Fruit and wine growers need to loosen the soil between their rows, under branches and wires that hang too low for a tractor with a seat. They need a low, self-propelled tracked tiller that one person works while walking at its left side. The soil is often wet, and holds stones and roots. The machine turns on short headlands, travels between plots with its tool raised, and is left standing on slopes.

It must not crank while its tracks or tool could be driven, and one press must stop everything. Village workshops service it, so wearing parts must be standard farm goods. Its electrics are 12 V.

The maker is a small farm-machinery works that builds in batches. It can't pay for dies or press tools made for this product alone, and two fitters assemble each machine.

| Need | Target or limit |
|---|---|
| Yearly volume | 300 |
| Tilled width | at least 0.95 m, covering both track marks |
| Tilled depth | at least 200 mm |
| Clearance under the raised tool | at least 120 mm |
| Slowest working speed | 0.8 km/h or less |
| Fastest speed, for a walking operator | 4.5 to 6 km/h |
| Overall width | at most 1.4 m |
| Overall length | at most 2.5 m |
| Height of the body | at most 0.85 m |
| Height of any hand control, in any position | at most 1.1 m |
| Mass | at most 850 kg |
| Mean ground pressure | at most 30 kPa |
| Parking, unattended | 20° slope |
| Dealer's price | at most 6,000 euros |

# The design

**What the soil asks**

Ground pressure settles the undercarriage. At 850 kg and 30 kPa I need 850 × 9.81 / 30,000 = 0.28 m² on the ground. Tyres would have to run at about 0.3 bar, where a driven tyre creeps on its rim. Two stock rubber tracks 180 mm wide do it with 770 mm on the ground. Each runs over a raised front sprocket, four rollers and a rear idler, which a screw pushes back to tension it.

For power I allow 200 kJ for each cubic metre of firm soil, a figure still to be tested. A cut 1.06 m wide and 0.2 m deep at 1.0 km/h then takes 1.06 × 0.2 × 0.28 × 200 = 12 kW. Roots and losses need a reserve, so I take 20.6 kW at 2,200 rpm. A multi-cylinder engine would run more smoothly, but the price speaks for a single-cylinder farm diesel. Lying flat, with its head to the rear, it fits under a hood at 750 mm. Its flywheel stands outside the hood on the right, where it could catch a sleeve, so a screwed drum of 2 mm sheet covers it and the starter's pinion. At full power the engine burns about 6 litres an hour. A tank 100 mm wide would hold 4.5 and last less than an hour, so it is 200 mm wide and holds about 9.

**Getting power to a tool that swings**

From a pose with the blades 47 mm above the ground, the tool must swing 17° up and 56° down. A single cardan joint, even if set midway, would bend by more than 36° at each end of that swing, too much for steady work, and a belt to a pulley out on the arm would change its length. So I put the tool gearbox's input shaft on the lift pivot itself: the arm swings and the belts don't notice.

Three B belts go forward to the travel gearbox and three rearward to the tool. At the 150 mm engine pulley the pull is 89 / 0.075 = 1,190 N, or about 400 N a belt. Each set has a jockey pulley on its slack run. Belts are cheap, stocked in every village, and slip when the rotor meets a stump.

The rotor can be driven at one end or in the middle. An end case leaves no uncut strip, but stands beside the blades on the row side, just where growers want to till closely. I choose a central case with a half rotor on each side. It leaves a strip of about 175 mm, and a share under the case breaks its middle.

The ratio is 250/150 × 55/19 × 34/17 = 9.65, so the rotor turns at 228 rpm with up to 859 N m before losses. In the slowest gear that is 51 mm of travel a turn. In the arm, a 17-tooth pinion of module 4 carries 429 / 0.034 = 12.6 kN. Over a 48 mm face this bends the teeth at 12,600 / (48 × 4 × 0.3) = 220 MPa, which suits case-hardened 16MnCr5. Each idler gear feels that force twice and shares it between two NJ205 roller bearings. At full torque all the time they would last about 1,100 hours.

**Lifting**

A 50/30 × 200 cylinder pushes on a lug below the pivot. Its lever is shortest, 127 mm, with the tool fully down. At 14 MPa it gives 27.5 kN × 0.127 = 3.5 kN m there. Some 115 kg of tiller and clinging soil, 478 mm out, plus the gearbox, needs about 0.6 kN m. The rest is for pulling out of packed soil. The closed hand valve holds the load, though its spool leaks and lets the tool sink slowly. A burst hose would drop it at once, so for travel and work beneath it a stop is pinned round the cylinder's extended rod: a folded 6 mm channel, 209 mm long. The gap there is 211 mm, so the tool settles on it by about 8 mm at the share. At other times the same pin holds the stop on a seat on the right rail.

**Speeds, turning and standing still**

A hydrostatic drive would be pleasant to work, but two pumps and two motors don't fit the price. I use sliding gears: three speeds and reverse, times two ranges. With 504 mm of track for each sprocket turn, they give 0.70 to 5.3 km/h forward.

The gears' worst load is a track about to slip with the whole weight on it: 7,360 N × 1.1 × 0.080 m = 650 N m. The engine could give far more in first gear, so grip sets the limit. The final pinion then carries 650 / 0.0765 = 8.5 kN. The 25 mm hexagon of the half axle sees 650,000 / 2,940 = 220 MPa in torsion. With bending from the track's pull, the equivalent stress is about 420 MPa, so the drive shafts are hardened and tempered 42CrMo4.

To steer, a lever draws one final pinion out of its dogs, then presses its bronze cone into a brake ring. I estimate 36 N m of braking for 100 N on the lever, against 27 N m for a skid turn; this must be tried on soil.

One band brake on the range shaft does the parking. On 20° it must hold 7,360 × sin 20° × 0.080 / 10.4 = 19 N m, and it is rated at 50. The main lever first opens the travel clutch, then draws on this brake, and an index plunger latches it.

**Making three hundred**

Without dies, the gearbox cases are grey iron castings from sand moulds, with bearing seats bored in few set-ups. A welded travel gearbox would need about a dozen bosses in each half. Shafts are turned from bar, many from hexagon bar, so that gears slide or seat on its flats without splines.

The frame is mostly S235: 60 × 60 × 4.5 tube and folded 6 mm track beams. If the whole weight hangs on one track and two cross tubes share it, each sees 3,680 N × 0.18 m = 660 N m beside the rail, or about 38 MPa. Panels are 2 mm sheet, cut and folded, held by M6 screws. I buy the engine, tracks, clutches, belts, band brake, cylinder, valve, blades and bearings.

**Leads and hoses**

The starter's lead runs in clips under the right top rail, clear of the engine. The lift's return hose crosses above the belts in a clip under the console's inner rail. The cylinder's two hoses are clipped to the left rail, away from the tool belts.

The stop button feeds the key switch, whose run contact holds the fuel solenoid open. The starter relay's coil is fed through two proximity switches in series, one at the main lever's crank and one at the tool clutch's release arm.

**Putting it together**

The welded chassis gets its rollers and idlers first, then the complete travel gearbox, clamped by four U-bolts. The tracks go on with the idlers slack. Engine, tool drive, cylinder and clutches follow, then the welded body frame, belts and levers. Tank, battery and panels come next; share, rotors and tiller hood come last. Two screwed lids over the engine and the battery come off for service, and each blade comes off with one M10 bolt.

**Check against the brief**

- Tilled width: 1.06 m over the outer blades, reaching 514 mm left and 549 mm right; the tracks end at 470, so their marks are covered. But the blades alone cut 1.06 − 0.175 = 0.89 m, so the 0.95 m is met only if the share breaks the middle strip. The share is only 72 mm wide, so how well it does that is to be tested; if it leaves a ridge, it must be wider.
- Depth: met under the blades, 228 mm below the track's lugs; missed in the strip under the central case, where the share gets no deeper than about 165 mm. The share turns with the arm, and beyond about 120 mm of depth its tip tilts upward, so it will cut worse there. The share must move rearward round the case, to reach 200 mm with its tip down; its place has to be worked out.
- Raised clearance: met, 138 mm under the share and 183 under the blades. With the tool resting on its stop, the share keeps 130. The travel gearbox's flange is lower, at 79 mm.
- Speeds: met, 0.70 and 5.3 km/h.
- Turning on short headlands: open until the steering brakes are tried on soil; the room that the raised tool sweeps must be worked out.
- Width: met, 1.23 m over the flap.
- Length: met, 2.23 m with the flap out.
- Body height: met, 0.76 m.
- Lever height: met, 1.00 m. This is the tool clutch lever as it swings past upright; it stays nearly upright when the clutch is open and can catch branches, so its linkage must be changed to let it rest below the hood's top.
- Mass: met, 750 kg.
- Ground pressure: met, 7,360 / (2 × 0.77 × 0.18) = 26.6 kPa.
- Parking: to be tested nose up and nose down. The brake's 50 N m exceeds the 19 needed, but a band grips less in one direction. Its maker must state the torque that way; if that is under 19 N m, a stronger brake must go in.
- Starting: met by the circuit.
- Stopping: missed. One press cuts the fuel, but applies no brake, so tracks and rotor run on until the engine has run down. When the button cuts a magnet's current, springs must open both clutches, the tool's without its lever, which a branch could block, and draw on the band brake; the rotor's run-down is to be tested.
- Wearing parts: met for blades, belts, tracks, bearings and seals; missed for the share's point, the sprockets, the track rollers and idlers, and the steering brakes' cones, which the works must make itself. Point, sprockets, rollers and idlers must become stock parts, with seats to suit; I still have to find sprockets with seven teeth, since eight would give 5.3 × 8/7 = 6.1 km/h, and I ask the buyer whether works-made cones will do.
- Electrics: met, 12 V.
- Volume: the 300 a year need patterns and jigs, but no dies. That two fitters can keep up isn't shown: their hours for each machine must be worked out, with a hoist for the 194 kg engine.
- Price: not costed; parts, labour and the dealer's margin must be added up against the 6,000 euros. The single-cylinder engine, belts, sliding gears and sand castings serve it.

Some other weak spots remain. Nothing stops the machine if the operator lets go; a hold-to-run bail along the console, from the steering grips back toward the tool clutch lever, must cut the same magnet's current. The share's lug loads the arm's 6 mm rim locally: a root that stops the tracks puts about 8.1 kN × 0.135 m = 1.1 kN m on the middle of its 80 mm span. Ribs must carry this to the arm's side plates, and the lug then needs a pull test.

The model below still lacks all these changes. Its release waits for them, for the tests and sums named above, and for the buyer's answer on the cones.

design.py (build123d, millimetres) builds the pieces and their assembly, and ends with product, the parts list, where each made piece names the folder of its shop programs. Its other words: bodies: what moves as one, the first standing still; joins: how the copies of a body hold; joints: a tree, each at 0 in the pose drawn; stops: copies that meet at the end of a range; loops: pins that close a linkage; couples: gears, screws, belts and cables; followers: pushed along until they touch; springs: their two ends; cables: drawn only; order: each copy with the way it comes from, and how far; show: about six seconds of the product at work; along: threaded on before the wire is fixed; digs: goes into the ground; yearly: how many are made in a year; spec: the ratings, loads, sizes and flows of such a product; drives: what moves each axis; tools: tool points with their payload. Part 1 of 6:

FILE: design.py
"""Tracked orchard machine with rear rotary tiller. x to the machine's right, y forward, z up."""
import math
from collections import namedtuple
from functools import cache

from build123d import *


SIDES = (-1, 1)  # left, right
SUB = Mode.SUBTRACT

# ---- undercarriage
TRACK_X, TRACK_W, TRACK_LINKS = 380, 180, 32  # rubber track 180 x 72 x 32
CARCASS, LUG_H, HORN_H, HORN_GAP = 12, 14, 18, 28
ROLLER_Y, ROLLER_R, ROLLER_W, ROLLER_WAIST = (385, 128, -128, -385), 60, 124, 36
ROLLER_Z = LUG_H + CARCASS + ROLLER_R
AXLE, SPROCKET_R, SPROCKET_TEETH, SPROCKET_T = (462, 192), 74, 7, 20
IDLER, IDLER_R, IDLER_W, IDLER_HUB = (-388, 190), 62, 22, 50
BEAM_W, BEAM_T, BEAM_TOP, BEAM_LOW, BEAM_HALF = 148, 6, 160, 56, 372
SHIELD_T = 7
FRAME_TUBE, SLIDE_TUBE = (60, 60, 4.5), (50, 50, 4)
CROSS_Y, CROSS_HALF, CAP_T = (287, 0), 437, 3
RAIL_X, RAIL_REAR, SADDLE_T, HOUSING_R = 170, -440, 10, 38
RAIL_Z = BEAM_TOP + 1.5 * FRAME_TUBE[1]
RAIL_TOP, RAIL_IN = RAIL_Z + FRAME_TUBE[1] / 2, RAIL_X - FRAME_TUBE[0] / 2
RAIL_FRONT = AXLE[0] - HOUSING_R - SADDLE_T
U_BOLT_X, U_BOLT_R = (215, 262), HOUSING_R + 5
GUIDE_Y, GUIDE_L, SLIDE_Y, SLIDE_L, FORK_T = -135, 137, -175, 128, 8

# ---- engine and belts
CRANK, BED_T = (190, 510), 12
BED_TOP = RAIL_TOP + BED_T
ENGINE_FEET = [(x, CRANK[0] + y) for x in (-85, 115) for y in (-110, 110)]  # four M14
FLYWHEEL_R, FLYWHEEL_X = 180, (250, 338)
STARTER_MODULE, STARTER_PAIR, STARTER_ANGLE, EAR_X = 3, (11, 118), 218, (216, 228)  # the starter's pinion and the flywheel's ring gear
BELT_W, BELT_H, BELT_TOP, GROOVE_PITCH = 14, 11, 4.2, 19  # B section in ISO 4183 grooves; the width is that at the pitch line
BELT_X = [-153 - GROOVE_PITCH * k for k in range(6)]  # three forward, three rearward
PULLEY_EDGE = 13
ENGINE_PD, TRAVEL_PD, TOOL_PD = 150, 180, 250
JOCKEY_D, JOCKEY_W, JOCKEY_AT, JOCKEY_SLOT = 90, 61, [(428, 535), (-40, 425)], [(485, 600), (360, 500)]  # on the slack runs of the travel and the tool belts

# ---- travel gearbox: three speeds and reverse, two ranges, dog-clutch steering
MODULE, FINAL_MODULE, FACE, SHIFT, BACKLASH = 2.5, 3, 14, 16, 0.2
FIRST, SECOND, THIRD, LOW, HIGH, CENTRE, FINAL = (17, 47), (22, 42), (31, 33), (17, 47), (33, 31), (17, 59), (17, 51)
REVERSE_TEETH = 21
HEX, AXLE_HEX, HEX_PLAY, HUB_R, WAIST_R, NECK_R, FORK_W, FORK_GROOVE = 22, 25, 0.2, 17, 24, 16, 12, 12.4
CASE_IN, CASE_FLOOR, CASE_WALL, CASE_OUT, CASE_FLANGE, CASE_RIM = 91, 92, 8, 112, 14, 27
REVERSE_X, FIRST_X, SECOND_X, LOW_X, THIRD_X = -55, -23, -7, 9, 75  # left faces of the countershaft's gears
RAIL_D, LONG_REACH, SHORT_REACH, DETENT_X, FINGER_X, FINGER_W, FINGER_T = 16, 90, 72, 115, -60, 16, 10
RAIL_STOP, STOP_FACE, OVERTRAVEL = (24, 6), (26, CASE_FLOOR + 1.5), 0.3  # two collars end each shift rail's travel on spot faces in the case, short of its caps
DOGS, DOG_SPAN, DOG_D, DOG_H, DOG_LEAD = 3, 45, 48, 5, 0.5  # three dogs of 45 degrees leave 30 degrees of play
STEER_STROKE, STEER_SHAFT_D, STEER_RAIL_D, BULL_X, BULL_W = 7, 30, 20, 38, 22
CONE_R, CONE_L, CONE_LAND, CONE_ANGLE, CONE_HEX = 46, 14, 1, 8, 36  # the steering brake: 36 N m for 100 N on the lever, where a skid turn needs 27
POINT_ANGLE = 120  # the roof on the tooth ends that slide into mesh
DRUM_D, DRUM_BORE, DRUM_X, BRAKE_PIVOT, BRAKE_REACH = 90, 18, (-215, -186), (222, 90), 56  # the band brake on the range shaft
SELECTOR, SELECTOR_D = (241, 400), 22

# ---- tool drive: u runs rearward from the lift pivot, v upward, w to the left
PIVOT, GEARBOX_DROP, ARM_BEND, LIFT_RANGE = (-600, 425), 13, 20, (-56, 17)
TOOL_MODULE, TOOL_PAIR, ARM_MODULE, ARM_PINION, ARM_WHEEL = 3, (19, 55), 4, 17, 34
TOOL_HEX, OUTPUT_HEX, ROTOR_HEX, TOOL_SHIFT, TOOL_GEAR_W = 27, 41, 34, 22, (-38, -18)
BOX_HALF, BOX_WALL, BOX_PAD, BOX_TOP, BOX_FRONT, BOX_END, BOX_IN = 52, 8, 74, 98, -72, 165, 44
SPINDLE, LIFT_LUG, CYLINDER_BASE = (100, 10), (110, -126), (-110, 186)
ARM_IN, ARM_PLATE, ARM_R, ARM_RIM, ARM_FLANGE, ARM_FACE, ARM_GEAR_W = 40, 10, 78, 6, 15, 48, 10
TRUNNION_D, PIVOT_PLATE_T, PIVOT_LUG_T = 70, 15, 12
ROTOR_TUBE, ROTOR_X, SOCKET = (54, 4.5), (86, 520), (36, 21, 5)
BLADES, BLADE_END_X, BLADE_PITCH, BLADE_STEP = 12, 505, 35.5, 202.5  # on each half rotor
ROTOR_SPIN, FIRST_SOCKET = 61, 170  # the rotor's angle, and the end socket's on it
SHANK_W, SHANK_T, BLADE_BOLT_R = 25, 10, 55  # the standard 25 x 10 tiller blade shank, with one M10 bolt
BLADE_T, BLADE_W, BLADE_SWEEP, BLADE_CURL, CURL_R = 6, 36, 90, 48, 30
SHARE_TIP, SHARE_RAKE, SHARE_L, SHARE_W, SHARE_T, LEG_T = (60, -219), 26, 89, 72, 6, 12  # the tip is forward of and below the rotor's axis by so much
TILLER_CENTRE, TILLER_R, TILLER_ARC, TILLER_HALF, TILLER_T = (-1066, 225), 247.5, (1, 95), 600, 2.5
LIP_FLAT, LIP_L, LIP_BEND = 8, 19, 24  # the hood's upturned rear edge, on which the open flap rests
FLAP_HALF, FLAP_L, HINGE_D, HINGE_X = 615, 245, 12, (-300, 300)

# ---- bodywork
SHEET, HOOD_HALF, HOOD_TOP, HOOD_LOW, HOOD_R, HOOD_FRONT, HOOD_REAR = 2, 245, 750, 637, 22, 822, -433
BODY_HALF, NOSE_Y, NOSE_LOW = HOOD_HALF - SHEET, 786, 410
POST, WIDE_POST, HOOP_TUBE, HOOP_R, BOW_T, FOOT_T = (30, 30, 3), (50, 30, 3), (25, 25, 3), 70, 6, 8
TOP_RAIL_X, MID_POST_Y, TANK_POST_Y, LEFT_POST_X = 180, 380, 505, -163
LID_HALF, LID_Y, FILLER_HOLE = 195, (775, 305), (27, -340, 86)
CONSOLE_X, CONSOLE_TOP, CONSOLE_LOW, CONSOLE_REAR, SKIRT_SEAM = -463, 636, 412, -431, 70
LAMP, VENT_Z, VENT = (172, 675), (460, 516, 572), (200, 14)
GUARD_X, GUARD_R, GUARD_LOW = (-340, -172), 147, 335
STEER_X, RANGE_Z, VALVE_AT = -276, 705, (-375, -28, 560)
DASH_Z, GAUGE_Y, KEY_Y, LIGHT_Y, THROTTLE_Y, THROTTLE_SPIN = 697, 378, 320, 425, -149, 0
STOP_Y = 255  # the stop button is beside the key, on the operator's side
CLUTCH_SHAFT, CLUTCH_DROOP, CLUTCH_SWING, CLUTCH_CRANK = (-213, 379), 9, 26, 97
BRAKE_CRANK, LATCH_R, LATCH_ANGLE, SENSOR_ANGLE = 40, 45, -8, -45
TOOL_LEVER, TOOL_LEVER_DROOP, TOOL_LEVER_SWING, TOOL_LEVER_CRANK = (-62, 641), 10, 116, 40
TANK_Y, TANK_Z, TANK_W, FILLER_LEAN = (520, 756), (425, 632), 200, 20
BATTERY, BATTERY_AT, TRAY_T = (242, 175, 190), (30, 471, 515), 4  # DIN L2 case

# ---- standard parts
HEXAGON = {6: (10, 4, 5.2), 8: (13, 5.3, 6.8), 10: (16, 6.4, 8.4), 12: (18, 7.5, 10.8), 14: (21, 8.8, 12.8), 16: (24, 10, 14.8)}  # across flats, head, nut
B6204, NJ204, NJ205, B6206, B30208, HK2016 = (20, 47, 14), (20, 47, 14), (25, 52, 15), (30, 62, 16), (40, 80, 19.75), (20, 26, 16)
TIGHT, SQUEEZE = 0.015, 0.97  # a pressed bearing ring's interference in its N7 seat; the bore of a push-on rubber grip or cap, as a share of its rod
PLUG, PLUG_SEAL = (16, 1.5, 12), (16.7, 24, 1.5)  # the plug: thread, pitch, length
RIVET_NUT, PANEL_SCREW_L = (9, 11.2, 6.5), 16  # the rivet nut: hole, depth as set, thread
CYLINDER_CLOSED, CYLINDER_STROKE, CYLINDER_PIN, CYLINDER_FORK, CYLINDER_SLOT = 421, 200, 25, 60, 31


# ================================================================ geometry
def polar(r, angle, centre=(0, 0)):
    return centre[0] + r * math.cos(math.radians(angle)), centre[1] + r * math.sin(math.radians(angle))


def heading(a, b):
    return math.degrees(math.atan2(b[1] - a[1], b[0] - a[0]))


def on_x(x, y, z, way=1, spin=0):
    """A place whose Z points along the machine's x, with its Y upward."""
    return Location(Plane((x, y, z), (0, way, 0), (way, 0, 0))) * Rot(0, 0, spin)


def on_y(x, y, z, way=-1, spin=0):
    """A place whose Z points along the machine's y, with its Y upward."""
    return Location(Plane((x, y, z), (-way, 0, 0), (0, way, 0))) * Rot(0, 0, spin)


def facing(z, way):
    """At z on the axis, turned over if way is -1."""
    return Pos(0, 0, z) * Rot(0, 90 - 90 * way, 0)


def toward(a, b):
    return Location(Plane(Vector(a), z_dir=Vector(b) - Vector(a)))


def point(place, *xyz):
    return list((place * Pos(*xyz)).position)


def line_through(corners, closed=True):
    """A wire through corners (x, y) or (x, y, radius)."""
    points, ends = [Vector(c[0], c[1]) for c in corners], []
    for k, p in enumerate(points):
        r = corners[k][2] if len(corners[k]) > 2 else 0
        a, b = (points[k - 1] - p).normalized(), (points[(k + 1) % len(points)] - p).normalized()
        half = math.radians(a.get_angle(b)) / 2
        ends.append((p + a * r / math.tan(half), p + (a + b).normalized() * (r / math.sin(half) - r), p + b * r / math.tan(half)) if r else (p, None, p))
    edges = []
    for k, (a, mid, b) in enumerate(ends):
        if (k or closed) and (ends[k - 1][2] - a).length > 1e-4:
            edges.append(Edge.make_line(ends[k - 1][2], a))
        if mid:
            edges.append(Edge.make_three_point_arc(a, mid, b))
    return Wire(edges)


def upright(wire):
    face = Face(wire)
    return face if face.normal_at().Z > 0 else -face


def outline(*corners):
    return upright(line_through(corners))


def beside(path, offset):
    """The corners of a line that runs offset to the left of path."""
    points, out = [Vector(c[0], c[1]) for c in path], []
    for k, p in enumerate(points):
        a = (p - points[k - 1] if k else points[1] - p).normalized()
        b = (points[k + 1] - p).normalized() if k + 1 < len(points) else a
        q = p + Vector(-a.Y - b.Y, a.X + b.X) * offset / (1 + a.dot(b))
        out.append((q.X, q.Y, path[k][2] - math.copysign(1, a.cross(b).Z) * offset if len(path[k]) > 2 else 0))
    return out


def strip(path, thickness):
    """The section of a bent sheet whose middle follows path."""
    return outline(*beside(path, thickness / 2), *beside(path, -thickness / 2)[::-1])


def loop_round(circles, grow=0):
    """The line drawn taut round circles (x, y, r), which are listed anticlockwise; one that bears on it from outside has a negative radius."""
    normals = [heading(a, b) - math.degrees(math.acos((a[2] - b[2]) / math.dist(a[:2], b[:2]))) for a, b in zip(circles, [*circles[1:], circles[0]])]
    edges = []
    for k, c in enumerate(circles):
        then, wrap = circles[(k + 1) % len(circles)], (normals[k] - normals[k - 1]) % 360 - 360 * (c[2] < 0)
        edges.append(Edge.make_three_point_arc(*(polar(c[2] + grow, normals[k] - wrap * f, c) for f in (1, 0.5, 0))))
        edges.append(Edge.make_line(polar(c[2] + grow, normals[k], c), polar(then[2] + grow, normals[k], then)))
    return Wire(edges)


def hull(*circles, grow=0):
    return upright(loop_round(circles, grow))


def teeth(module, count, clock=0):
    """Involute spur teeth of 20 degrees; one tooth points to clock."""
    pitch = module * count / 2
    base, tip, root = pitch * math.cos(math.radians(20)), pitch + module, pitch - 1.25 * module
    involute = lambda r: math.tan(a := math.acos(min(base / r, 1))) - a
    half = lambda r: math.degrees((math.pi * module / 2 - BACKLASH) / 2 / pitch + involute(pitch) - involute(r))
    foot, fillet_span, edges = max(base, root + 0.4 * module), math.degrees(0.36 * module / root), []
    for angle in (clock + 360 * k / count for k in range(count)):
        for side in SIDES:
            edges.append(Edge.make_three_point_arc(*(polar(r, angle + side * half(r)) for r in (foot, (foot + tip) / 2, tip))))
            edges.append(Edge.make_three_point_arc(*(polar(root + f * (foot - root), angle + side * (half(foot) + g * fillet_span)) for f, g in ((1, 0), (0.33, 0.24), (0, 1)))))
        edges.append(Edge.make_three_point_arc(*(polar(tip, angle + f * half(tip)) for f in (-1, 0, 1))))
        edges.append(Edge.make_three_point_arc(*(polar(root, angle + a) for a in (half(foot) + fillet_span, 180 / count, 360 / count - half(foot) - fillet_span))))
    return upright(Wire(edges))


def tip_r(module, count):
    return module * (count / 2 + 1)


def meshing(a, b, pair, clock=0):
    """Where a tooth of the gear at b points, if one of the gear at a points to clock."""
    return heading(b, a) + (180 - (clock - heading(a, b)) * pair[0]) / pair[1]


def stepped(*steps, edge=0.5):
    """A turned line from (diameter, from z, to z) steps; both ends get a lead-in, which in a bore is negative."""
    line = [(d / 2, z) for d, z0, z1 in steps for z in (z0, z1)]
    (r0, z0), (r1, z1), c = line[0], line[-1], abs(edge)
    return [(r0 - edge, z0), (r0, z0 + c), *line[1:-1], (r1, z1 - c), (r1 - edge, z1)] if edge else line


def bored(*steps):
    return stepped(*steps, edge=-0.5)


# ================================================================ features, used inside BuildPart
def lathe(outside, inside=(), at=Location(), mode=Mode.ADD):
    """Revolves the section between two (radius, z) lines about Z."""
    inside = list(inside) or [(0, outside[0][1]), (0, outside[-1][1])]
    if inside[0][0] == 0 and inside[0][1] > outside[0][1]:
        inside = [(0, outside[0][1]), *inside]
    if inside[-1][0] == 0 and inside[-1][1] < outside[-1][1]:
        inside = [*inside, (0, outside[-1][1])]
    section = Face(Wire.make_polygon([(r, 0, z) for r, z in [*outside, *inside[::-1]]]))
    add(at * Solid.revolve(section, 360, Axis.Z), mode=mode)


def prism(face, z0, z1, mode=Mode.ADD, plane=Plane.XY, taper=0):
    extrude(plane.offset(z0) * face, amount=abs(z1 - z0), dir=plane.z_dir * math.copysign(1, z1 - z0), taper=taper, mode=mode)


def rod(d, a, b, mode=Mode.ADD):
    add(Solid.make_cylinder(d / 2, math.dist(a, b), Plane(Vector(a), z_dir=Vector(b) - Vector(a))), mode=mode)


def rounds(d, points, z0, z1, mode=SUB):
    """Holes, or with Mode.ADD bosses, along Z."""
    add([Solid.make_cylinder(d / 2, abs(z1 - z0), Plane((p[0], p[1], min(z0, z1)))) for p in points], mode=mode)


def block(xs, ys, zs, r=0, about=Axis.Z, mode=Mode.ADD):
    box = Solid.make_box(*(abs(b - a) for a, b in (xs, ys, zs)), Plane((min(xs), min(ys), min(zs))))
    add(box.fillet(r, box.edges().filter_by(about) if about else box.edges()) if r else box, mode=mode)


def hexagon(flats, z0, z1, mode=Mode.ADD):
    prism(outline(*(polar(flats / math.sqrt(3), 60 * k) for k in range(6))), z0, z1, mode)


def holes_for(screws, place, d, depth, start=0):
    """A hole under each of these screws, in the piece that stands at place."""
    add([place.inverse() * s * Solid.make_cylinder(d / 2, depth - start, Plane((0, 0, -depth))) for s in screws], mode=SUB)


def hollow_section(size, z0, z1):
    w, h, wall = size
    block((-w / 2, w / 2), (-h / 2, h / 2), (z0, z1), 1.5 * wall)
    block((wall - w / 2, w / 2 - wall), (wall - h / 2, h / 2 - wall), (z0, z1), 0.5 * wall, mode=SUB)


def cut_teeth(module, count, z0, z1, clock=0):
    rounds(2 * tip_r(module, count) + 1, [(0, 0)], z0, z1)
    prism(teeth(module, count, clock), z0, z1)


def key_seat(d, key, z):
    """A closed keyway to DIN 6885 on the +X side of a shaft, about z."""
    w, h, long = key
    prism(hull((0, z - (long - w) / 2, w / 2), (0, z + (long - w) / 2, w / 2)), d / 2 - key_depth(key), d, SUB, Plane.YZ)


def key_depth(key):
    return key[1] / 2 + (1 if key[1] > 7 else 0.5)


def keyway_top(d, key):
    return d / 2 - key_depth(key) + key[1] + 0.3


def keyway(d, key, z0, z1):
    block((0, keyway_top(d, key)), (-key[0] / 2, key[0] / 2), (z0, z1), mode=SUB)


def bent_rod(d, points, radius):
    path = bend_line(points, radius)
    add(Solid.sweep(Face(Wire.make_circle(d / 2, Plane(Vector(points[0]), z_dir=Vector(points[1]) - Vector(points[0])))), path))


def bend_line(points, radius):
    """A line through three points in space, with one bend."""
    a, p, b = (Vector(p) for p in points)
    plane = Plane(p, (a - p).normalized(), (a - p).cross(b - p))
    return plane * line_through([tuple(plane.to_local_coords(a))[:2], (0, 0, radius), tuple(plane.to_local_coords(b))[:2]], closed=False)


@cache
def make_turned(outside, inside=()):
    with BuildPart() as piece:
        lathe(outside, inside)
    return piece.part


def turned(section):
    return make_turned(*(tuple(line) for line in section))


# ================================================================ standard parts
@cache
def make_bolt(d, length):  # ISO 4017
    with BuildPart() as bolt:
        hexagon(HEXAGON[d][0], 0, HEXAGON[d][1])
        rod(d, (0, 0, -length), (0, 0, 0))
    return bolt.part


@cache
def make_nut(d, collar=0):  # ISO 4032; with a collar, ISO 7040
    flats, _, high = HEXAGON[d]
    with BuildPart() as nut:
        hexagon(flats, 0, high)
        if collar:
            rod(flats - 1, (0, 0, high), (0, 0, high + collar))
        rounds(d, [(0, 0)], 0, high + collar)
    return nut.part


@cache
def make_cap_screw(d, length):  # ISO 4762
    with BuildPart() as screw:
        lathe(stepped((d, -length, 0), (1.5 * d + 1, 0, d)))
        hexagon(d - 1, d / 2, d, SUB)
    return screw.part


@cache
def make_panel_screw():  # ISO 7045 M6
    with BuildPart() as screw:
        lathe([(3, -PANEL_SCREW_L), (3, 0), (6, 0), (6, 2), (3.7, 4.6)])
        block((-3, 3), (-0.6, 0.6), (2.4, 5), mode=SUB)
        block((-0.6, 0.6), (-3, 3), (2.4, 5), mode=SUB)
    return screw.part


def make_ring(bore, outside, width):
    return turned((stepped((outside, 0, width), edge=0), stepped((bore, 0, width), edge=0)))


def make_rivet_nut():  # M6 as set; its sunk head and the collar behind the wall aren't drawn
    d, long, tapped = RIVET_NUT
    return turned((stepped((d, -long, 0), edge=0), stepped((6, -long, tapped - long), (7.2, tapped - long, 0), edge=0)))


def make_pin(d, length):
    return turned((stepped((d, 0, length), edge=0.4),))


def make_threaded_rod(length):  # M6
    return turned((stepped((6, -length, 0)),))


def make_inner_ring(size):
    return make_ring(size[0], size[0] + 0.32 * (size[1] - size[0]), size[2])


def make_outer_ring(size):
    return make_ring(size[0] + 0.32 * (size[1] - size[0]) + 0.6, size[1], size[2])


def make_roller_ring(size):  # an NJ bearing's outer ring with its rollers
    bore, outside, width = size
    rollers, race = (bore + share * (outside - bore) for share in (0.34, 0.76))
    return turned((stepped((outside, 0, width), edge=0), stepped((race, 0, 2), (rollers, 2, width - 2), (race, width - 2, width), edge=0)))


def make_taper_cup():
    return turned(([(40, 0), (40, 16)], [(33, 0), (37.2, 16)]))


def make_taper_cone():
    return turned(([(28, 1.75), (33.35, 1.75), (36.8, 15), (27.5, 17.5), (27.5, B30208[2])], [(20, 1.75), (20, B30208[2])]))


def make_seal(d, outside, w):  # lip seal with a dust lip; the oil is at +z
    r, h = d / 2, (outside - d) / 2
    return turned(([(r + 0.93 * h, 0), (r + h, 0.1 * w), (r + h, w)], [(r, 0), (r, 0.1 * w), (r + 0.2 * w, 0.28 * w), (r, 0.72 * w), (r + 0.25 * w, 0.95 * w), (r + 0.4 * w, 0.8 * w), (r + 0.35 * w, 0.3 * w), (r + 0.75 * h, 0.3 * w), (r + 0.75 * h, w)]))


@cache
def make_key(key):  # DIN 6885 A, as it lies in a keyway about z = 0 whose floor is x = 0
    w, h, long = key
    with BuildPart() as piece:
        prism(hull((0, (w - long) / 2, w / 2), (0, (long - w) / 2, w / 2)), 0, h, plane=Plane.YZ)
    return piece.part


@cache
def make_clevis_pin(d, length, grip, hole):  # as sold with the cylinder
    with BuildPart() as pin:
        lathe(stepped((d, -length, 0), (1.4 * d, 0, 0.2 * d + 1), edge=0.8))
        rod(hole, (0, -d, -grip - hole / 2), (0, d, -grip - hole / 2), SUB)
    return pin.part


def make_grip(bore, top, long):  # tapered lever grip; the rod ends at z = 0
    foot = max(0.68 * top, bore + 4)
    return turned(([(foot / 2 - 1.5, 12 - long), (foot / 2, 18 - long), (top / 2, 5), (top / 2 - 1.5, 9.5), (top / 4, 12)], [(SQUEEZE * bore / 2, 12 - long), (SQUEEZE * bore / 2, 0), (0, 0)]))


@cache
def make_plug():  # DIN 910
    d, _, long = PLUG
    with BuildPart() as plug:
        lathe(stepped((d, -long, 0), (21, 0, 3)))
        hexagon(17, 3, 9)
    return plug.part


def make_plunger_sleeve():  # M8 x 16; its ball's centre is the origin
    return turned(([(3, -0.75), (4, 0.25), (4, 15.25)], [(2.3, -0.75), (2.3, 9), (0, 9)]))


@cache
def make_plunger_ball():
    with BuildPart() as ball:
        Sphere(2.25)
    return ball.part


def make_latch_body():  # index plunger M16 x 1.5; the origin is under its hexagon
    with BuildPart() as body:
        lathe(stepped((16, -26, 0), edge=0.9))
        hexagon(19, 0, 8)
        rounds(8.06, [(0, 0)], -26, 8)
    return body.part


def make_latch_pin():  # with its knob, drawn with the pin out
    return turned(([(3.4, -34), (4, -33.4), (4, 8.3), (9.5, 8.3), (9.5, 16), (15.5, 25), (15.5, 30), (10, 35.5), (4, 37.3)],))


SENSOR_L, SENSOR_GAP = 50, 1.5


def make_sensor():  # M12 x 1; its face is at z = 0
    return turned((stepped((12, 0, SENSOR_L)),))


def make_thin_nut(d):  # ISO 4035
    with BuildPart() as nut:
        hexagon(HEXAGON[d][0], 0, d / 2)
        rounds(d, [(0, 0)], 0, d / 2)
    return nut.part


EYE_W, EYE_BOLT_L = 14, 160


def make_eye_bolt():  # DIN 444 LB M12; the eye lies along z and the shank along -y
    with BuildPart() as bolt:
        rod(25, (0, 0, -EYE_W / 2), (0, 0, EYE_W / 2))
        rod(12, (0, 0, 0), (0, -EYE_BOLT_L, 0))
        rounds(12.2, [(0, 0)], -EYE_W, EYE_W)
    return bolt.part


@cache
def make_rod_end():  # female M6; the bolt lies along y and the shank along -z
    with BuildPart() as body:
        rod(18, (0, -3.375, 0), (0, 3.375, 0))
        rod(10, (0, 0, -30), (0, 0, -7.7))
        hexagon(11, -30, -25)
        rounds(6, [(0, 0)], -30, -18)
        for side in SIDES:
            rod(14.3, (0, side * 3, 0), (0, side * 4, 0), SUB)
        Sphere(6.38, mode=SUB)
    return body.part


@cache
def make_rod_end_ball():
    with BuildPart() as ball:
        Sphere(6.35)
        Box(13, 9, 13, mode=Mode.INTERSECT)
        rod(6, (0, -5, 0), (0, 5, 0), SUB)
    return ball.part


# ================================================================ undercarriage and frame
TRACK_WHEELS = [(ROLLER_Y[0], ROLLER_Z, ROLLER_R), (*AXLE, SPROCKET_R), (*IDLER, IDLER_R), (ROLLER_Y[-1], ROLLER_Z, ROLLER_R)]
TRACK_LINE = loop_round(TRACK_WHEELS, CARCASS / 2)
TRACK_STATIONS = [(TRACK_LINE.position_at(k / 2 / TRACK_LINKS), TRACK_LINE.tangent_at(k / 2 / TRACK_LINKS)) for k in range(2 * TRACK_LINKS)]
SPROCKET_CLOCK = heading(AXLE, tuple(min((p for p, _ in TRACK_STATIONS[1::2]), key=lambda p: math.dist((p.X, p.Y), polar(SPROCKET_R, 25, AXLE)))))


def make_track():
    """Rubber on steel cords and forged cores: staggered lugs outside, guide horns inside, a window for each sprocket tooth."""
    half = TRACK_W / 2
    with BuildPart() as lug:  # X along the track, Y across, Z outward from the cords
        prism(outline((-23, 14), (23, 14), (23, 30), (14, 42), (14, 62), (24, 78), (24, half), (-24, half), (-24, 78), (-14, 62), (-14, 42), (-23, 30)), 0, CARCASS / 2 + LUG_H, taper=12)
        prism(outline((half - 22, CARCASS / 2 + LUG_H + 1), (half + 1, CARCASS / 2 + 5), (half + 1, 30)), -30, 30, SUB, Plane.YZ)
    with BuildPart() as horn:
        prism(outline((-15, 0), (15, 0), (8, -CARCASS / 2 - HORN_H), (-8, -CARCASS / 2 - HORN_H)), HORN_GAP / 2, HORN_GAP / 2 + 12, plane=Plane.XZ)
    places = [Location(Plane(p, way, (way.Y, -way.X, 0))) for p, way in TRACK_STATIONS]
    with BuildPart() as track:
        prism(hull(*TRACK_WHEELS, grow=CARCASS), -half, half)
        prism(hull(*TRACK_WHEELS), -half, half, SUB)
        add([place * Rot(0, 0, 180 * k) * lug.part for k, place in enumerate(places)] + [place * Rot(0, 0, turn) * horn.part for place in places[::2] for turn in (0, 180)])
        add([place * Pos(-19, -12, -14) * Solid.make_box(38, 24, 28) for place in places[1::2]], mode=SUB)
        block((-600, 600), (-10, 0), (-TRACK_W, TRACK_W), mode=SUB)  # the lugs flatten on the ground
    return track.part


BEAM_PATH = [((BEAM_T - BEAM_W) / 2, BEAM_LOW), ((BEAM_T - BEAM_W) / 2, BEAM_TOP - BEAM_T / 2, 11), ((BEAM_W - BEAM_T) / 2, BEAM_TOP - BEAM_T / 2, 11), ((BEAM_W - BEAM_T) / 2, BEAM_LOW)]


def make_track_beam():
    nose, shoulder = ROLLER_Y[0] + 27, BEAM_TOP - 22
    with BuildPart() as beam:
        prism(strip(BEAM_PATH, BEAM_T), -nose, nose)
        with BuildSketch(Plane.ZY):  # the side view
            add(outline(*[(s * y, z, r) for s in SIDES for y, z, r in [(BEAM_HALF, BEAM_TOP, 0), (BEAM_HALF, shoulder, 0), (nose, ROLLER_Z + 12, 25), (nose, BEAM_LOW, 25)][::-s]]))
            with Locations(*[(y, ROLLER_Z) for y in ROLLER_Y]):
                Circle(5.5, mode=SUB)
            with Locations(*[(s * y, ROLLER_Z - 6) for s in SIDES for y in (235, 310)]):  # for track guards
                Circle(4.5, mode=SUB)
        extrude(amount=BEAM_W, both=True, mode=Mode.INTERSECT)
        block((-18, 18), (BEAM_TOP - 10, BEAM_TOP), (-IDLER[0] - IDLER_R - 40, nose), 8, Axis.Y, SUB)  # the idler's slot
    return beam.part


def wheel_bore(width):
    """Seats for two sealed 6204 bearings."""
    seat = width / 2 - 1 - B6204[2]
    return bored((B6204[1] - TIGHT, -width / 2, -seat), (40, -seat, seat), (B6204[1] - TIGHT, seat, width / 2))


def wheel_axle(width):
    seat, end = width / 2 - 1 - B6204[2], width / 2 - 1 + SHIELD_T
    return stepped((B6204[0], -end, -seat), (25, -seat, seat), (B6204[0], seat, end), edge=0.8),


ROLLER_HALF = [(ROLLER_WAIST, 24), (ROLLER_R - 2, 30), (ROLLER_R, 32), (ROLLER_R, ROLLER_W / 2 - 2), (ROLLER_R - 2, ROLLER_W / 2)]
ROLLER = [(r, -z) for r, z in ROLLER_HALF[::-1]] + ROLLER_HALF, wheel_bore(ROLLER_W)
IDLER_HALF = [(IDLER_R, IDLER_W / 2 - 3), (IDLER_R - 3, IDLER_W / 2), (32, IDLER_W / 2), (29, IDLER_W / 2 + 3), (29, IDLER_HUB / 2 - 1), (28, IDLER_HUB / 2)]
IDLER_WHEEL = [(r, -z) for r, z in IDLER_HALF[::-1]] + IDLER_HALF, wheel_bore(IDLER_HUB)
DIRT_SHIELD = stepped((27, 0, 2), (52, 2, SHIELD_T)), bored((20.1, 0, SHIELD_T))
FORK_IN = IDLER_HUB / 2 - 1 + SHIELD_T


def make_roller():
    return turned(ROLLER)


def make_idler():
    return turned(IDLER_WHEEL)


def make_dirt_shield():
    return turned(DIRT_SHIELD)


def tapped_axle(width):
    end = width / 2 - 1 + SHIELD_T
    with BuildPart() as axle:
        lathe(*wheel_axle(width))
        for side in SIDES:
            rounds(10, [(0, 0)], side * end, side * (end - 22))
    return axle.part


def make_roller_axle():
    return tapped_axle(ROLLER_W)


def make_idler_axle():
    return tapped_axle(IDLER_HUB)


def tube(size, length, place=None, screws=(), d=RIVET_NUT[0], depth=8):
    """A sawn length of hollow section, drilled for the rivet nuts or bolts that go into it."""
    with BuildPart() as piece:
        hollow_section(size, 0, length)
        if screws:
            holes_for(screws, place, d, depth)
    return piece.part


def flat(face, thickness, *holes):
    """A plate of that outline, with holes given as (diameter, points)."""
    with BuildPart() as piece:
        with BuildSketch():
            add(face)
            for d, points in holes:
                with Locations(*[p[:2] for p in points]):
                    Circle(d / 2, mode=SUB)
        extrude(amount=thickness)
    return piece.part


def oblong(w, h, r):
    return outline((-w / 2, -h / 2, r), (w / 2, -h / 2, r), (w / 2, h / 2, r), (-w / 2, h / 2, r))


def make_cross_tube():
    return tube(FRAME_TUBE, 2 * CROSS_HALF)


def make_tube_cap():
    return flat(oblong(FRAME_TUBE[0] - 4, FRAME_TUBE[1] - 4, 5), CAP_T, (4, [(0, -20)]))  # vented


def make_tensioner_guide():
    return tube(FRAME_TUBE, GUIDE_L)


def make_tensioner_plate():
    return flat(oblong(FRAME_TUBE[0] - 4, FRAME_TUBE[1] - 4, 5), 12, (16, [(0, 0)]))


def make_tensioner_slide():
    return tube(SLIDE_TUBE, SLIDE_L)


def make_tensioner_plug():
    return flat(oblong(SLIDE_TUBE[0] - 4, SLIDE_TUBE[1] - 4, 5), 10)


def make_fork_base():
    return flat(oblong(2 * (FORK_IN + FORK_T), SLIDE_TUBE[1] + 4, 2), 10, (10, [(0, 0)]))


FORK_ROOT = SLIDE_Y - SLIDE_L - 10


def make_fork_cheek():
    return flat(outline((FORK_ROOT - IDLER[0], -24), (FORK_ROOT - IDLER[0], 24), (-22, 24, 16), (-22, -24, 16)), FORK_T, (11, [(0, 0)]))


FOOT_SHAPE, FOOT_HOLES = Pos(50, 0) * oblong(104, 50, 5), [(12, 0), (35, 0)]
FEET = [Pos(-145, MID_POST_Y, BED_TOP) * Rot(0, 0, 180), Pos(145, MID_POST_Y, BED_TOP), Pos(-RAIL_X, -329, BED_TOP) * Rot(0, 0, -90), Pos(145, HOOD_REAR + BOW_T + 15, BED_TOP)]
FOOT_BOLTS = [foot * Pos(*p, FOOT_T + 2) for foot in FEET for p in FOOT_HOLES]
HOSE_CLIPS = [Pos(-RAIL_X, y, RAIL_TOP + 3) for y in (-150, -230)]  # they keep the cylinder's hoses from the tool belts
RAILS = [on_y(s * RAIL_X, RAIL_FRONT, RAIL_Z) for s in SIDES]


def make_left_rail():
    return tube(FRAME_TUBE, RAIL_FRONT - RAIL_REAR, RAILS[0], HOSE_CLIPS, depth=10)


def make_right_rail():
    return tube(FRAME_TUBE, RAIL_FRONT - RAIL_REAR)


def make_foot_pad():
    return flat(FOOT_SHAPE, BED_T, (10, FOOT_HOLES))


def make_engine_bed():
    ear, front, rear = RAIL_FRONT - 4, 345, 40
    with BuildPart() as bed:
        with BuildSketch():
            add(outline((-192, rear, 10), (192, rear, 10), (192, 300, 10), (BODY_HALF + 4, front, 10), (BODY_HALF + 4, ear, 8), (RAIL_IN + 2, ear, 8), (RAIL_IN + 2, front, 8),
                        (-RAIL_IN - 2, front, 8), (-RAIL_IN - 2, ear, 8), (-BODY_HALF - 4, ear, 8), (-BODY_HALF - 4, front, 10), (-192, 300, 10)))
            with Locations((15, CRANK[0])):  # reaches the oil drain
                RectangleRounded(130, 160, 20, mode=SUB)
            with Locations(*ENGINE_FEET):  # slots that let the engine shift along y
                SlotCenterToCenter(24, 15, 90, mode=SUB)
        extrude(amount=BED_T)
        holes_for(FOOT_BOLTS[:4], Pos(0, 0, RAIL_TOP), 10, 25)
    return bed.part


def make_axle_saddle():
    """X outward from the machine's middle, Y up from the axle."""
    top = RAIL_TOP - AXLE[1]
    return flat(outline((RAIL_IN, 24, 4), (195, -62, 8), (284, -62, 12), (284, 62, 12), (205, top, 8), (RAIL_IN, top)), SADDLE_T, (11, [(x, s * U_BOLT_R) for x in U_BOLT_X for s in SIDES]))


def make_saddle_gusset():
    long = RAIL_FRONT - CROSS_Y[0] - FRAME_TUBE[0] / 2
    return flat(outline((-45, 0), (45, 0), (45, long), (-45, long)), 10)


U_BOLT_LEG = HOUSING_R + SADDLE_T + 18


def make_u_bolt():  # M10 for a tube of 76
    with BuildPart() as bolt:
        path = line_through([(-U_BOLT_LEG, -U_BOLT_R), (U_BOLT_R, -U_BOLT_R, U_BOLT_R), (U_BOLT_R, U_BOLT_R, U_BOLT_R), (-U_BOLT_LEG, U_BOLT_R)], closed=False)
        with BuildSketch(Plane.YZ.offset(-U_BOLT_LEG)):
            with Locations((-U_BOLT_R, 0)):
                Circle(5)
        sweep(path=path)
    return bolt.part


PIVOT_BOLTS, PIVOT_SLOT = [(135, -110), (135, -50), (215, -110)], 20  # from the lift pivot
TIE_TUBE = (230, -60)
LUG_IN = RAIL_IN - PIVOT_LUG_T


def make_pivot_lug():
    low = RAIL_Z - 22 - PIVOT[1]
    return flat(outline((165, low, 6), (270, low, 6), (270, -22, 12), (100, -22, 15), (100, -145, 20)), PIVOT_LUG_T, (12, PIVOT_BOLTS))


def make_tie_tube():
    return tube(FRAME_TUBE, 2 * LUG_IN)


def make_cylinder_lug():
    reach, low = -FRAME_TUBE[0] / 2 - CYLINDER_BASE[0], BEAM_TOP + 7 - CYLINDER_BASE[1]
    return flat(outline((reach, low), (reach, low + 46), (30, 23, 30), (-23, 23, 23), (-23, -23, 23), (30, -23, 30)), CYLINDER_SLOT - 1, (CYLINDER_PIN + 0.2, [(0, 0)]))


# ================================================================ engine and belts
ENGINE = Pos(0, *CRANK)
CRANK_D, CRANK_KEY, PULLEY_HUB = 40, (12, 8, 56), 72
PULLEY_X, PULLEY_W = BELT_X[0] + PULLEY_EDGE, 5 * GROOVE_PITCH + 2 * PULLEY_EDGE
FOOT_TOP = BED_TOP + 20
SILENCER_AT, TAILPIPE, TAILPIPE_TUBE = (-78, -185, 672), ((-45, -382, 690), (112, -481, 690)), (34, 1.5)
CLEANER_AT, INTAKE, EXHAUST = (375, -114), (110, -190, 520), (-80, -190, 520)
SILENCER_BOLTS = [on_x(EXHAUST[0], EXHAUST[1] + y, EXHAUST[2], -1) for y in (-36, 36)]
CLEANER_BOLTS = [on_x(INTAKE[0] + 10, INTAKE[1], INTAKE[2] + z) for z in (-42, 42)]
STARTER_AT = polar(STARTER_MODULE * sum(STARTER_PAIR) / 2, STARTER_ANGLE, CRANK)
STARTER_LUGS, STARTER_PILOT = [polar(54, STARTER_ANGLE + 90 * s, STARTER_AT) for s in SIDES], 66
STARTER_BOLTS = [on_x(EAR_X[1], *at) for at in STARTER_LUGS]
PUMP_AT = (140, 310, 420)
PUMP_BOLTS = [on_x(PUMP_AT[0] + 12, PUMP_AT[1], PUMP_AT[2] + z) for z in (-48, 48)]
ENGINE_TOP, OIL_TANK_Y = CRANK[1] + 100, (185, 305)
OIL_TANK_BOLTS = [Pos(x, y, ENGINE_TOP + 10) for x in (-98, 128) for y in OIL_TANK_Y]
RING_GEAR_W = 15


def starter_flange():
    return hull((*STARTER_LUGS[0], 12), (*STARTER_AT, 44)) + hull((*STARTER_LUGS[1], 12), (*STARTER_AT, 44))


def make_engine():
    """Horizontal single-cylinder diesel, head to the rear."""
    floor, mouth, here = BED_TOP - CRANK[1], [(FILLER_HOLE[0], FILLER_HOLE[1] - CRANK[0])], Pos(-CRANK[0], -CRANK[1])
    starter = STARTER_AT[0] - CRANK[0], STARTER_AT[1] - CRANK[1]
    with BuildPart() as engine:
        block((-60, 90), (-100, 140), (floor, -100), 10)  # sump
        block((-108, 138), (-135, 135), (floor, floor + 20), 10)  # feet
        block((-110, 140), (-106, 170), (-170, ENGINE_TOP - CRANK[1]), 30, Axis.X)  # crankcase
        rod(130, (-132, 0, 0), (FLYWHEEL_X[0] - 6, 0, 0))  # main bearing housings
        rod(210, (140, 0, 0), (165, 0, 0))  # alternator stator
        prism(hull((0, 0, 70), (*starter, 46)) + here * starter_flange(), *EAR_X, plane=Plane.YZ)  # the starter's ear
        block((-60, 100), (-330, -96), (-70, 70), 25, Axis.Y)  # cylinder
        block((-70, 110), (-430, -330), (-70, 68), 12, Axis.Y)  # head
        block((-45, 85), (-500, -420), (-55, 55), 18, None)  # rocker cover
        block((-110, 140), (-305, -50), (65, 200), 20, Axis.Y)  # water hopper
        block((-10, 110), (-560, -300), (105, 185), 18, Axis.Y)  # header tank
        rounds(FILLER_HOLE[2] - 4, mouth, 150, HOOD_TOP - 4 - CRANK[1], Mode.ADD)  # the hopper's open mouth, filled through the hole in the lid
        rounds(FILLER_HOLE[2] - 10, mouth, 160, HOOD_TOP - CRANK[1])
        rod(50, (135, -200, 0), (135, -96, 0))  # injection pump with its lift pump
        rod(34, (-125, -130, 45), (-50, -130, 45))  # governor and stop solenoid
        rod(CRANK_D + 20.2, (-133, 0, 0), (FLYWHEEL_X[0], 0, 0), SUB)
        rod(STARTER_PILOT + 0.1, (EAR_X[0], *starter), (EAR_X[1], *starter), SUB)
        rounds(15, [(x, y - CRANK[0]) for x, y in ENGINE_FEET], floor, floor + 20)
        for x, y in ENGINE_FEET:  # spanner room
            rounds(32, [(x, y - CRANK[0])], floor + 20, floor + 46)
        holes_for(STARTER_BOLTS, ENGINE, 9, EAR_X[1] - EAR_X[0])
        holes_for(SILENCER_BOLTS + CLEANER_BOLTS + PUMP_BOLTS + OIL_TANK_BOLTS, ENGINE, 8, 30)
    return engine.part


def make_crankshaft():
    """With its flywheel; Z points to the left."""
    a, b, end = -FLYWHEEL_X[1], -FLYWHEEL_X[0], -PULLEY_X + PULLEY_HUB - 1
    with BuildPart() as crank:
        lathe([(45, a + 12), (50, a + 34), (130, a + 34), (140, a), (FLYWHEEL_R - 14, a), (FLYWHEEL_R, a + 14), (FLYWHEEL_R, b - RING_GEAR_W), (FLYWHEEL_R - 20, b - RING_GEAR_W), (FLYWHEEL_R - 20, b),
               (CRANK_D / 2 + 10, b), (CRANK_D / 2 + 10, -PULLEY_X), (CRANK_D / 2, -PULLEY_X), (CRANK_D / 2, end - 1), (CRANK_D / 2 - 1, end)])
        prism(teeth(STARTER_MODULE, STARTER_PAIR[1]), b - RING_GEAR_W, b)  # ring gear
        rounds(44, [polar(90, 90 + 120 * k) for k in range(3)], a, b)
        key_seat(CRANK_D, CRANK_KEY, -PULLEY_X + PULLEY_HUB / 2)
        rounds(10, [(0, 0)], end - 28, end)
    return crank.part


def half_width(pitch_d, above):
    """Of an ISO 4183 groove, above its pitch line: 34 degrees on pulleys up to 190, 38 on larger ones."""
    return BELT_W / 2 + above * math.tan(math.radians(34 if pitch_d <= 190 else 38) / 2)


def vee_rim(pitch_d, grooves):
    """The rim of a B-section pulley from z = 0."""
    top, deep, line = pitch_d / 2 + BELT_TOP, 15, []
    mouth, narrow = half_width(pitch_d, BELT_TOP), half_width(pitch_d, BELT_TOP - deep)
    for z in (PULLEY_EDGE + GROOVE_PITCH * k for k in range(grooves)):
        line += [(top, z - mouth), (top - deep, z - narrow), (top - deep, z + narrow), (top, z + mouth)]
    wide = (grooves - 1) * GROOVE_PITCH + 2 * PULLEY_EDGE
    return [(top - 1, 0), (top, 1), *line, (top, wide - 1), (top - 1, wide)]


ENGINE_PULLEY = vee_rim(ENGINE_PD, 6), stepped((CRANK_D + 0.02, 0, PULLEY_HUB), (104, PULLEY_HUB, PULLEY_W), edge=-1)


def make_engine_pulley():
    with BuildPart() as pulley:
        lathe(*ENGINE_PULLEY)
        keyway(CRANK_D, CRANK_KEY, 0, PULLEY_HUB)
    return pulley.part


def belt_line(centre, pitch_d, jockey, grow=0):
    """Round the engine's pulley and another at centre, and behind a jockey."""
    return loop_round([(*CRANK, ENGINE_PD / 2), (*centre, pitch_d / 2), (*jockey, -JOCKEY_D / 2 - BELT_TOP)], grow)


def make_belt(centre, pitch_d, jockey):
    """Its flanks are drawn as the pulleys squeeze them."""
    path = belt_line(centre, pitch_d, jockey)
    start, way, back, low = path.position_at(0), path.tangent_at(0), half_width(ENGINE_PD, BELT_TOP), half_width(pitch_d, BELT_TOP - BELT_H)
    with BuildPart() as belt:
        with BuildSketch(Plane(start, (way.Y, -way.X, 0), way)):
            Polygon((BELT_TOP, -back), (BELT_TOP, back), (BELT_TOP - BELT_H, low), (BELT_TOP - BELT_H, -low), align=None)
        sweep(path=path)
    return belt.part


# A jockey's stub is clamped in a slot by one bolt, and is drawn along it first by an eye bolt and its nut.
JOCKEY_T, JOCKEY_SPACER, JOCKEY_FLANGE = 8, 10.5, 545
JOCKEYS = [on_x(BELT_X[k] - way * (JOCKEY_W / 2 + 2.5), *at, way) for k, way, at in zip((1, 4), (1, -1), JOCKEY_AT)]  # on the slotted face, Z toward the belts
EYE_Z = -JOCKEY_T - JOCKEY_SPACER - EYE_W / 2
EYE_BOLTS = [place * Pos(0, 0, EYE_Z) * Rot(0, 0, spin) for place, spin in zip(JOCKEYS, (0, 180))]
DRAW_NUTS = [Pos(*point(place, 0, 0, 0)[:2], 0) * facing(z, way) for place, z, way in zip(EYE_BOLTS, (NOSE_LOW, JOCKEY_FLANGE + JOCKEY_T), (-1, 1))]
JOCKEY_BRACKET = on_y(JOCKEYS[1].position.X + JOCKEY_T / 2, JOCKEY_AT[1][0], 0)
JOCKEY_PATH = [(0, RAIL_TOP), (0, JOCKEY_FLANGE + JOCKEY_T / 2, 1.5 * JOCKEY_T), (44, JOCKEY_FLANGE + JOCKEY_T / 2)]
JOCKEY_SLEEVE = stepped((24, 0, JOCKEY_SPACER)), stepped((12.5, 0, JOCKEY_SPACER), edge=0)


def make_jockey_pulley():
    low, high = 2.5, JOCKEY_W + 2.5
    return turned((stepped((JOCKEY_D, low, high), edge=1), stepped((76, low, low + 4), (25.1, low + 4, high - 4), (76, high - 4, high), edge=0)))


def make_jockey_stub():
    return turned((stepped((32, 0, 6), (25, 6, JOCKEY_W - 1), (30, JOCKEY_W - 1, JOCKEY_W + 1.5)), [(6, 0), (6, 30), (0, 30)]))


def make_jockey_spacer():
    return turned(JOCKEY_SLEEVE)


def make_jockey_plate():
    low, high = (z - JOCKEY_AT[0][1] for z in JOCKEY_SLOT[0])
    rear = MID_POST_Y - POST[1] / 2 - JOCKEY_AT[0][0]
    with BuildPart() as plate:
        with BuildSketch():
            add(outline((rear, low - 22), (22, low - 22, 15), (22, high + 22, 15), (rear, high + 22)))
            add(hull((0, low, 6.5), (0, high, 6.5)), mode=SUB)
        extrude(amount=JOCKEY_T)
    return plate.part


def make_jockey_bracket():
    with BuildPart() as bracket:
        prism(strip(JOCKEY_PATH, JOCKEY_T), -35, 35)
        prism(hull(*((z, 0, 6.5) for z in JOCKEY_SLOT[1])), -JOCKEY_T, JOCKEY_T, SUB, Plane.YZ)
        holes_for(DRAW_NUTS[1:], JOCKEY_BRACKET, 13, 2 * JOCKEY_T)
    return bracket.part


CLUTCH_W, CLUTCH_HUB = 2 * GROOVE_PITCH + 2 * PULLEY_EDGE, 48


def make_clutch(pitch_d, shaft, key):
    """Pulley with a dry twin-disc clutch in it, on a keyed hub."""
    rim = vee_rim(pitch_d, 3)
    with BuildPart() as clutch:
        lathe(rim, [(shaft / 2, 0), (shaft / 2, CLUTCH_HUB), (24, CLUTCH_HUB), (30, CLUTCH_W - 6), (pitch_d / 2 - 22, CLUTCH_W - 6), (pitch_d / 2 - 20, CLUTCH_W)])
        rounds(13, [polar(pitch_d / 2 - 38, 60 * k) for k in range(6)], CLUTCH_W - 6, CLUTCH_W, Mode.ADD)  # spring cups
        keyway(shaft, key, 0, CLUTCH_HUB)
    return clutch.part


def make_release_arm(seat, width, reach, crank):
    """The turning half of the clutch's ball ramp, with the thrust bearing; the arm lies along -X. The balls aren't drawn."""
    with BuildPart() as arm:
        prism(hull((0, 0, seat / 2 + 6), (-reach, 0, 10)), 0, 8)
        rounds(seat + 20, [(0, 0)], 0, width, Mode.ADD)
        if crank:
            rounds(16, [(-reach, 0)], -crank, 0, Mode.ADD)
        rounds(seat + 0.1, [(0, 0)], 0, width)
        rounds(6, [(-reach, 0)], -crank, 10 - crank)
    return arm.part


def make_silencer():
    x, y, z = SILENCER_AT
    a, b = (Vector(p) for p in TAILPIPE)
    way = (b - a).normalized()
    with BuildPart() as silencer:
        lathe([(40, 0), (55, 10), (55, 175), (40, 185)], at=on_y(x, y + 25, z))
        block((EXHAUST[0], EXHAUST[0] + 10), (EXHAUST[1] - 50, EXHAUST[1] + 50), (EXHAUST[2] - 25, EXHAUST[2] + 25), 20, Axis.X)  # flange on the head
        bent_rod(40, [EXHAUST, (-118, *EXHAUST[1:]), (-118, EXHAUST[1], z - 10)], 30)
        rod(42, (a.X, -335, a.Z), tuple(a))
        add(Pos(a) * Solid.make_sphere(22, angle1=-90))
        rod(42, tuple(a - way * 2), tuple(a + way * 42))
        rod(TAILPIPE_TUBE[0] + 0.05, tuple(a + way * 8), tuple(a + way * 42), SUB)
        holes_for(SILENCER_BOLTS, Location(), 9, 10)
        holes_for([TAILPIPE_SCREW], Location(), 6, 12)
    return silencer.part


TAILPIPE_AT = toward(*TAILPIPE) * Pos(0, 0, 8)
TAILPIPE_L = round(math.dist(*TAILPIPE)) - 8
TAILPIPE_SCREW = Pos(point(TAILPIPE_AT, 0, 0, 24)) * Pos(0, 0, 27)


def make_tailpipe():
    return make_ring(TAILPIPE_TUBE[0] - 2 * TAILPIPE_TUBE[1], TAILPIPE_TUBE[0], TAILPIPE_L)

def make_air_cleaner():
    with BuildPart() as cleaner:
        lathe([(50, 420), (62, 432), (62, 500), (68, 500), (68, 510), (64, 510), (64, 610), (30, 625), (30, 640), (62, 645), (62, 680), (45, 712), (38, 716)], at=Pos(*CLEANER_AT, 0))  # oil bath and pre-cleaner
        rod(76, (*CLEANER_AT, 716), (*CLEANER_AT, 723))
        bent_rod(54, [(INTAKE[0] + 10, *INTAKE[1:]), (240, *INTAKE[1:]), (CLEANER_AT[0] - 20, CLEANER_AT[1] - 10, 555)], 70)
        block((INTAKE[0], INTAKE[0] + 10), (INTAKE[1] - 34, INTAKE[1] + 34), (INTAKE[2] - 54, INTAKE[2] + 54), 22, Axis.X)
        holes_for(CLEANER_BOLTS, Location(), 9, 10)
    return cleaner.part


STARTER_STUD = (66, STARTER_AT[0] - 56, STARTER_AT[1])


def make_starter():
    """Its pinion is drawn at rest, 3 short of the ring gear."""
    flange, pinion = EAR_X[0] - 14, FLYWHEEL_X[0] - 3
    with BuildPart() as starter:
        lathe([(36, flange - 150), (42, flange - 144), (42, flange), (STARTER_PILOT / 2, flange), (STARTER_PILOT / 2, EAR_X[1]), (13, EAR_X[1]), (13, pinion - RING_GEAR_W)], at=on_x(0, *STARTER_AT))
        prism(starter_flange(), flange, EAR_X[0], plane=Plane.YZ)
        prism(Pos(*STARTER_AT) * teeth(STARTER_MODULE, STARTER_PAIR[0]), pinion - RING_GEAR_W, pinion, plane=Plane.YZ)
        rod(46, (STARTER_STUD[0] + 14, *STARTER_STUD[1:]), (flange - 4, *STARTER_STUD[1:]))  # solenoid
        rod(8, STARTER_STUD, (STARTER_STUD[0] + 14, *STARTER_STUD[1:]))  # battery stud
        holes_for(STARTER_BOLTS, Location(), 8, EAR_X[1] - flange)
    return starter.part


PUMP_PORTS = [(PUMP_AT[0] + 55, PUMP_AT[1], PUMP_AT[2] + 40), (PUMP_AT[0] + 55, PUMP_AT[1] + 44, PUMP_AT[2])]  # suction, pressure
OIL_PORTS = [(135, 270, ENGINE_TOP + 30), (-105, 260, ENGINE_TOP + 45)]  # suction, return


def make_pump():
    x, y, z = PUMP_AT
    with BuildPart() as pump:
        prism(hull((y, z - 48, 12), (y + 2, z, 30), (y, z + 48, 12), (y - 2, z, 30)), x, x + 12, plane=Plane.YZ)
        block((x + 12, x + 88), (y - 28, y + 34), (z - 36, z + 36), 14, Axis.X)
        for port in PUMP_PORTS:  # M18 x 1.5
            rod(24, (port[0], y, z), port)
        holes_for(PUMP_BOLTS, Location(), 9, 12)
    return pump.part


def make_oil_tank():  # the lift's oil
    with BuildPart() as tank:
        block((-85, 115), (150, 345), (ENGINE_TOP + 6, ENGINE_TOP + 112), 16, None)
        for y in OIL_TANK_Y:
            block((-108, 138), (y - 14, y + 14), (ENGINE_TOP, ENGINE_TOP + 10), 4)
        for port in OIL_PORTS:  # M18 x 1.5
            rod(24, (0, *port[1:]), port)
        rounds(48, [(15, 300)], ENGINE_TOP + 100, ENGINE_TOP + 132, Mode.ADD)  # filler and breather
        holes_for(OIL_TANK_BOLTS, Location(), 9, 10)
    return tank.part


# ================================================================ travel gearbox; (u, v) from the axle, Z along the machine's x
def centres(module, pair):
    return module * sum(pair) / 2


V_AT = (0, 0)
IV_AT = polar(centres(FINAL_MODULE, FINAL), 28)
III_AT = polar(centres(MODULE, CENTRE), 41, IV_AT)
II_AT = polar(centres(MODULE, LOW), 62, III_AT)
I_AT = polar(centres(MODULE, FIRST), 90, II_AT)
NEAR, FAR, APART = centres(MODULE, (FIRST[0], REVERSE_TEETH)), centres(MODULE, (SECOND[1], REVERSE_TEETH)), centres(MODULE, FIRST)
REVERSE_AT = polar(NEAR, 270 - math.degrees(math.acos((NEAR ** 2 + APART ** 2 - FAR ** 2) / (2 * NEAR * APART))), I_AT)
GEAR_RAILS = [polar(SHORT_REACH, heading(I_AT, SELECTOR) + a, I_AT) for a in (17, -17)]  # first and reverse; second and third
RANGE_RAIL = polar(LONG_REACH, 115, III_AT)
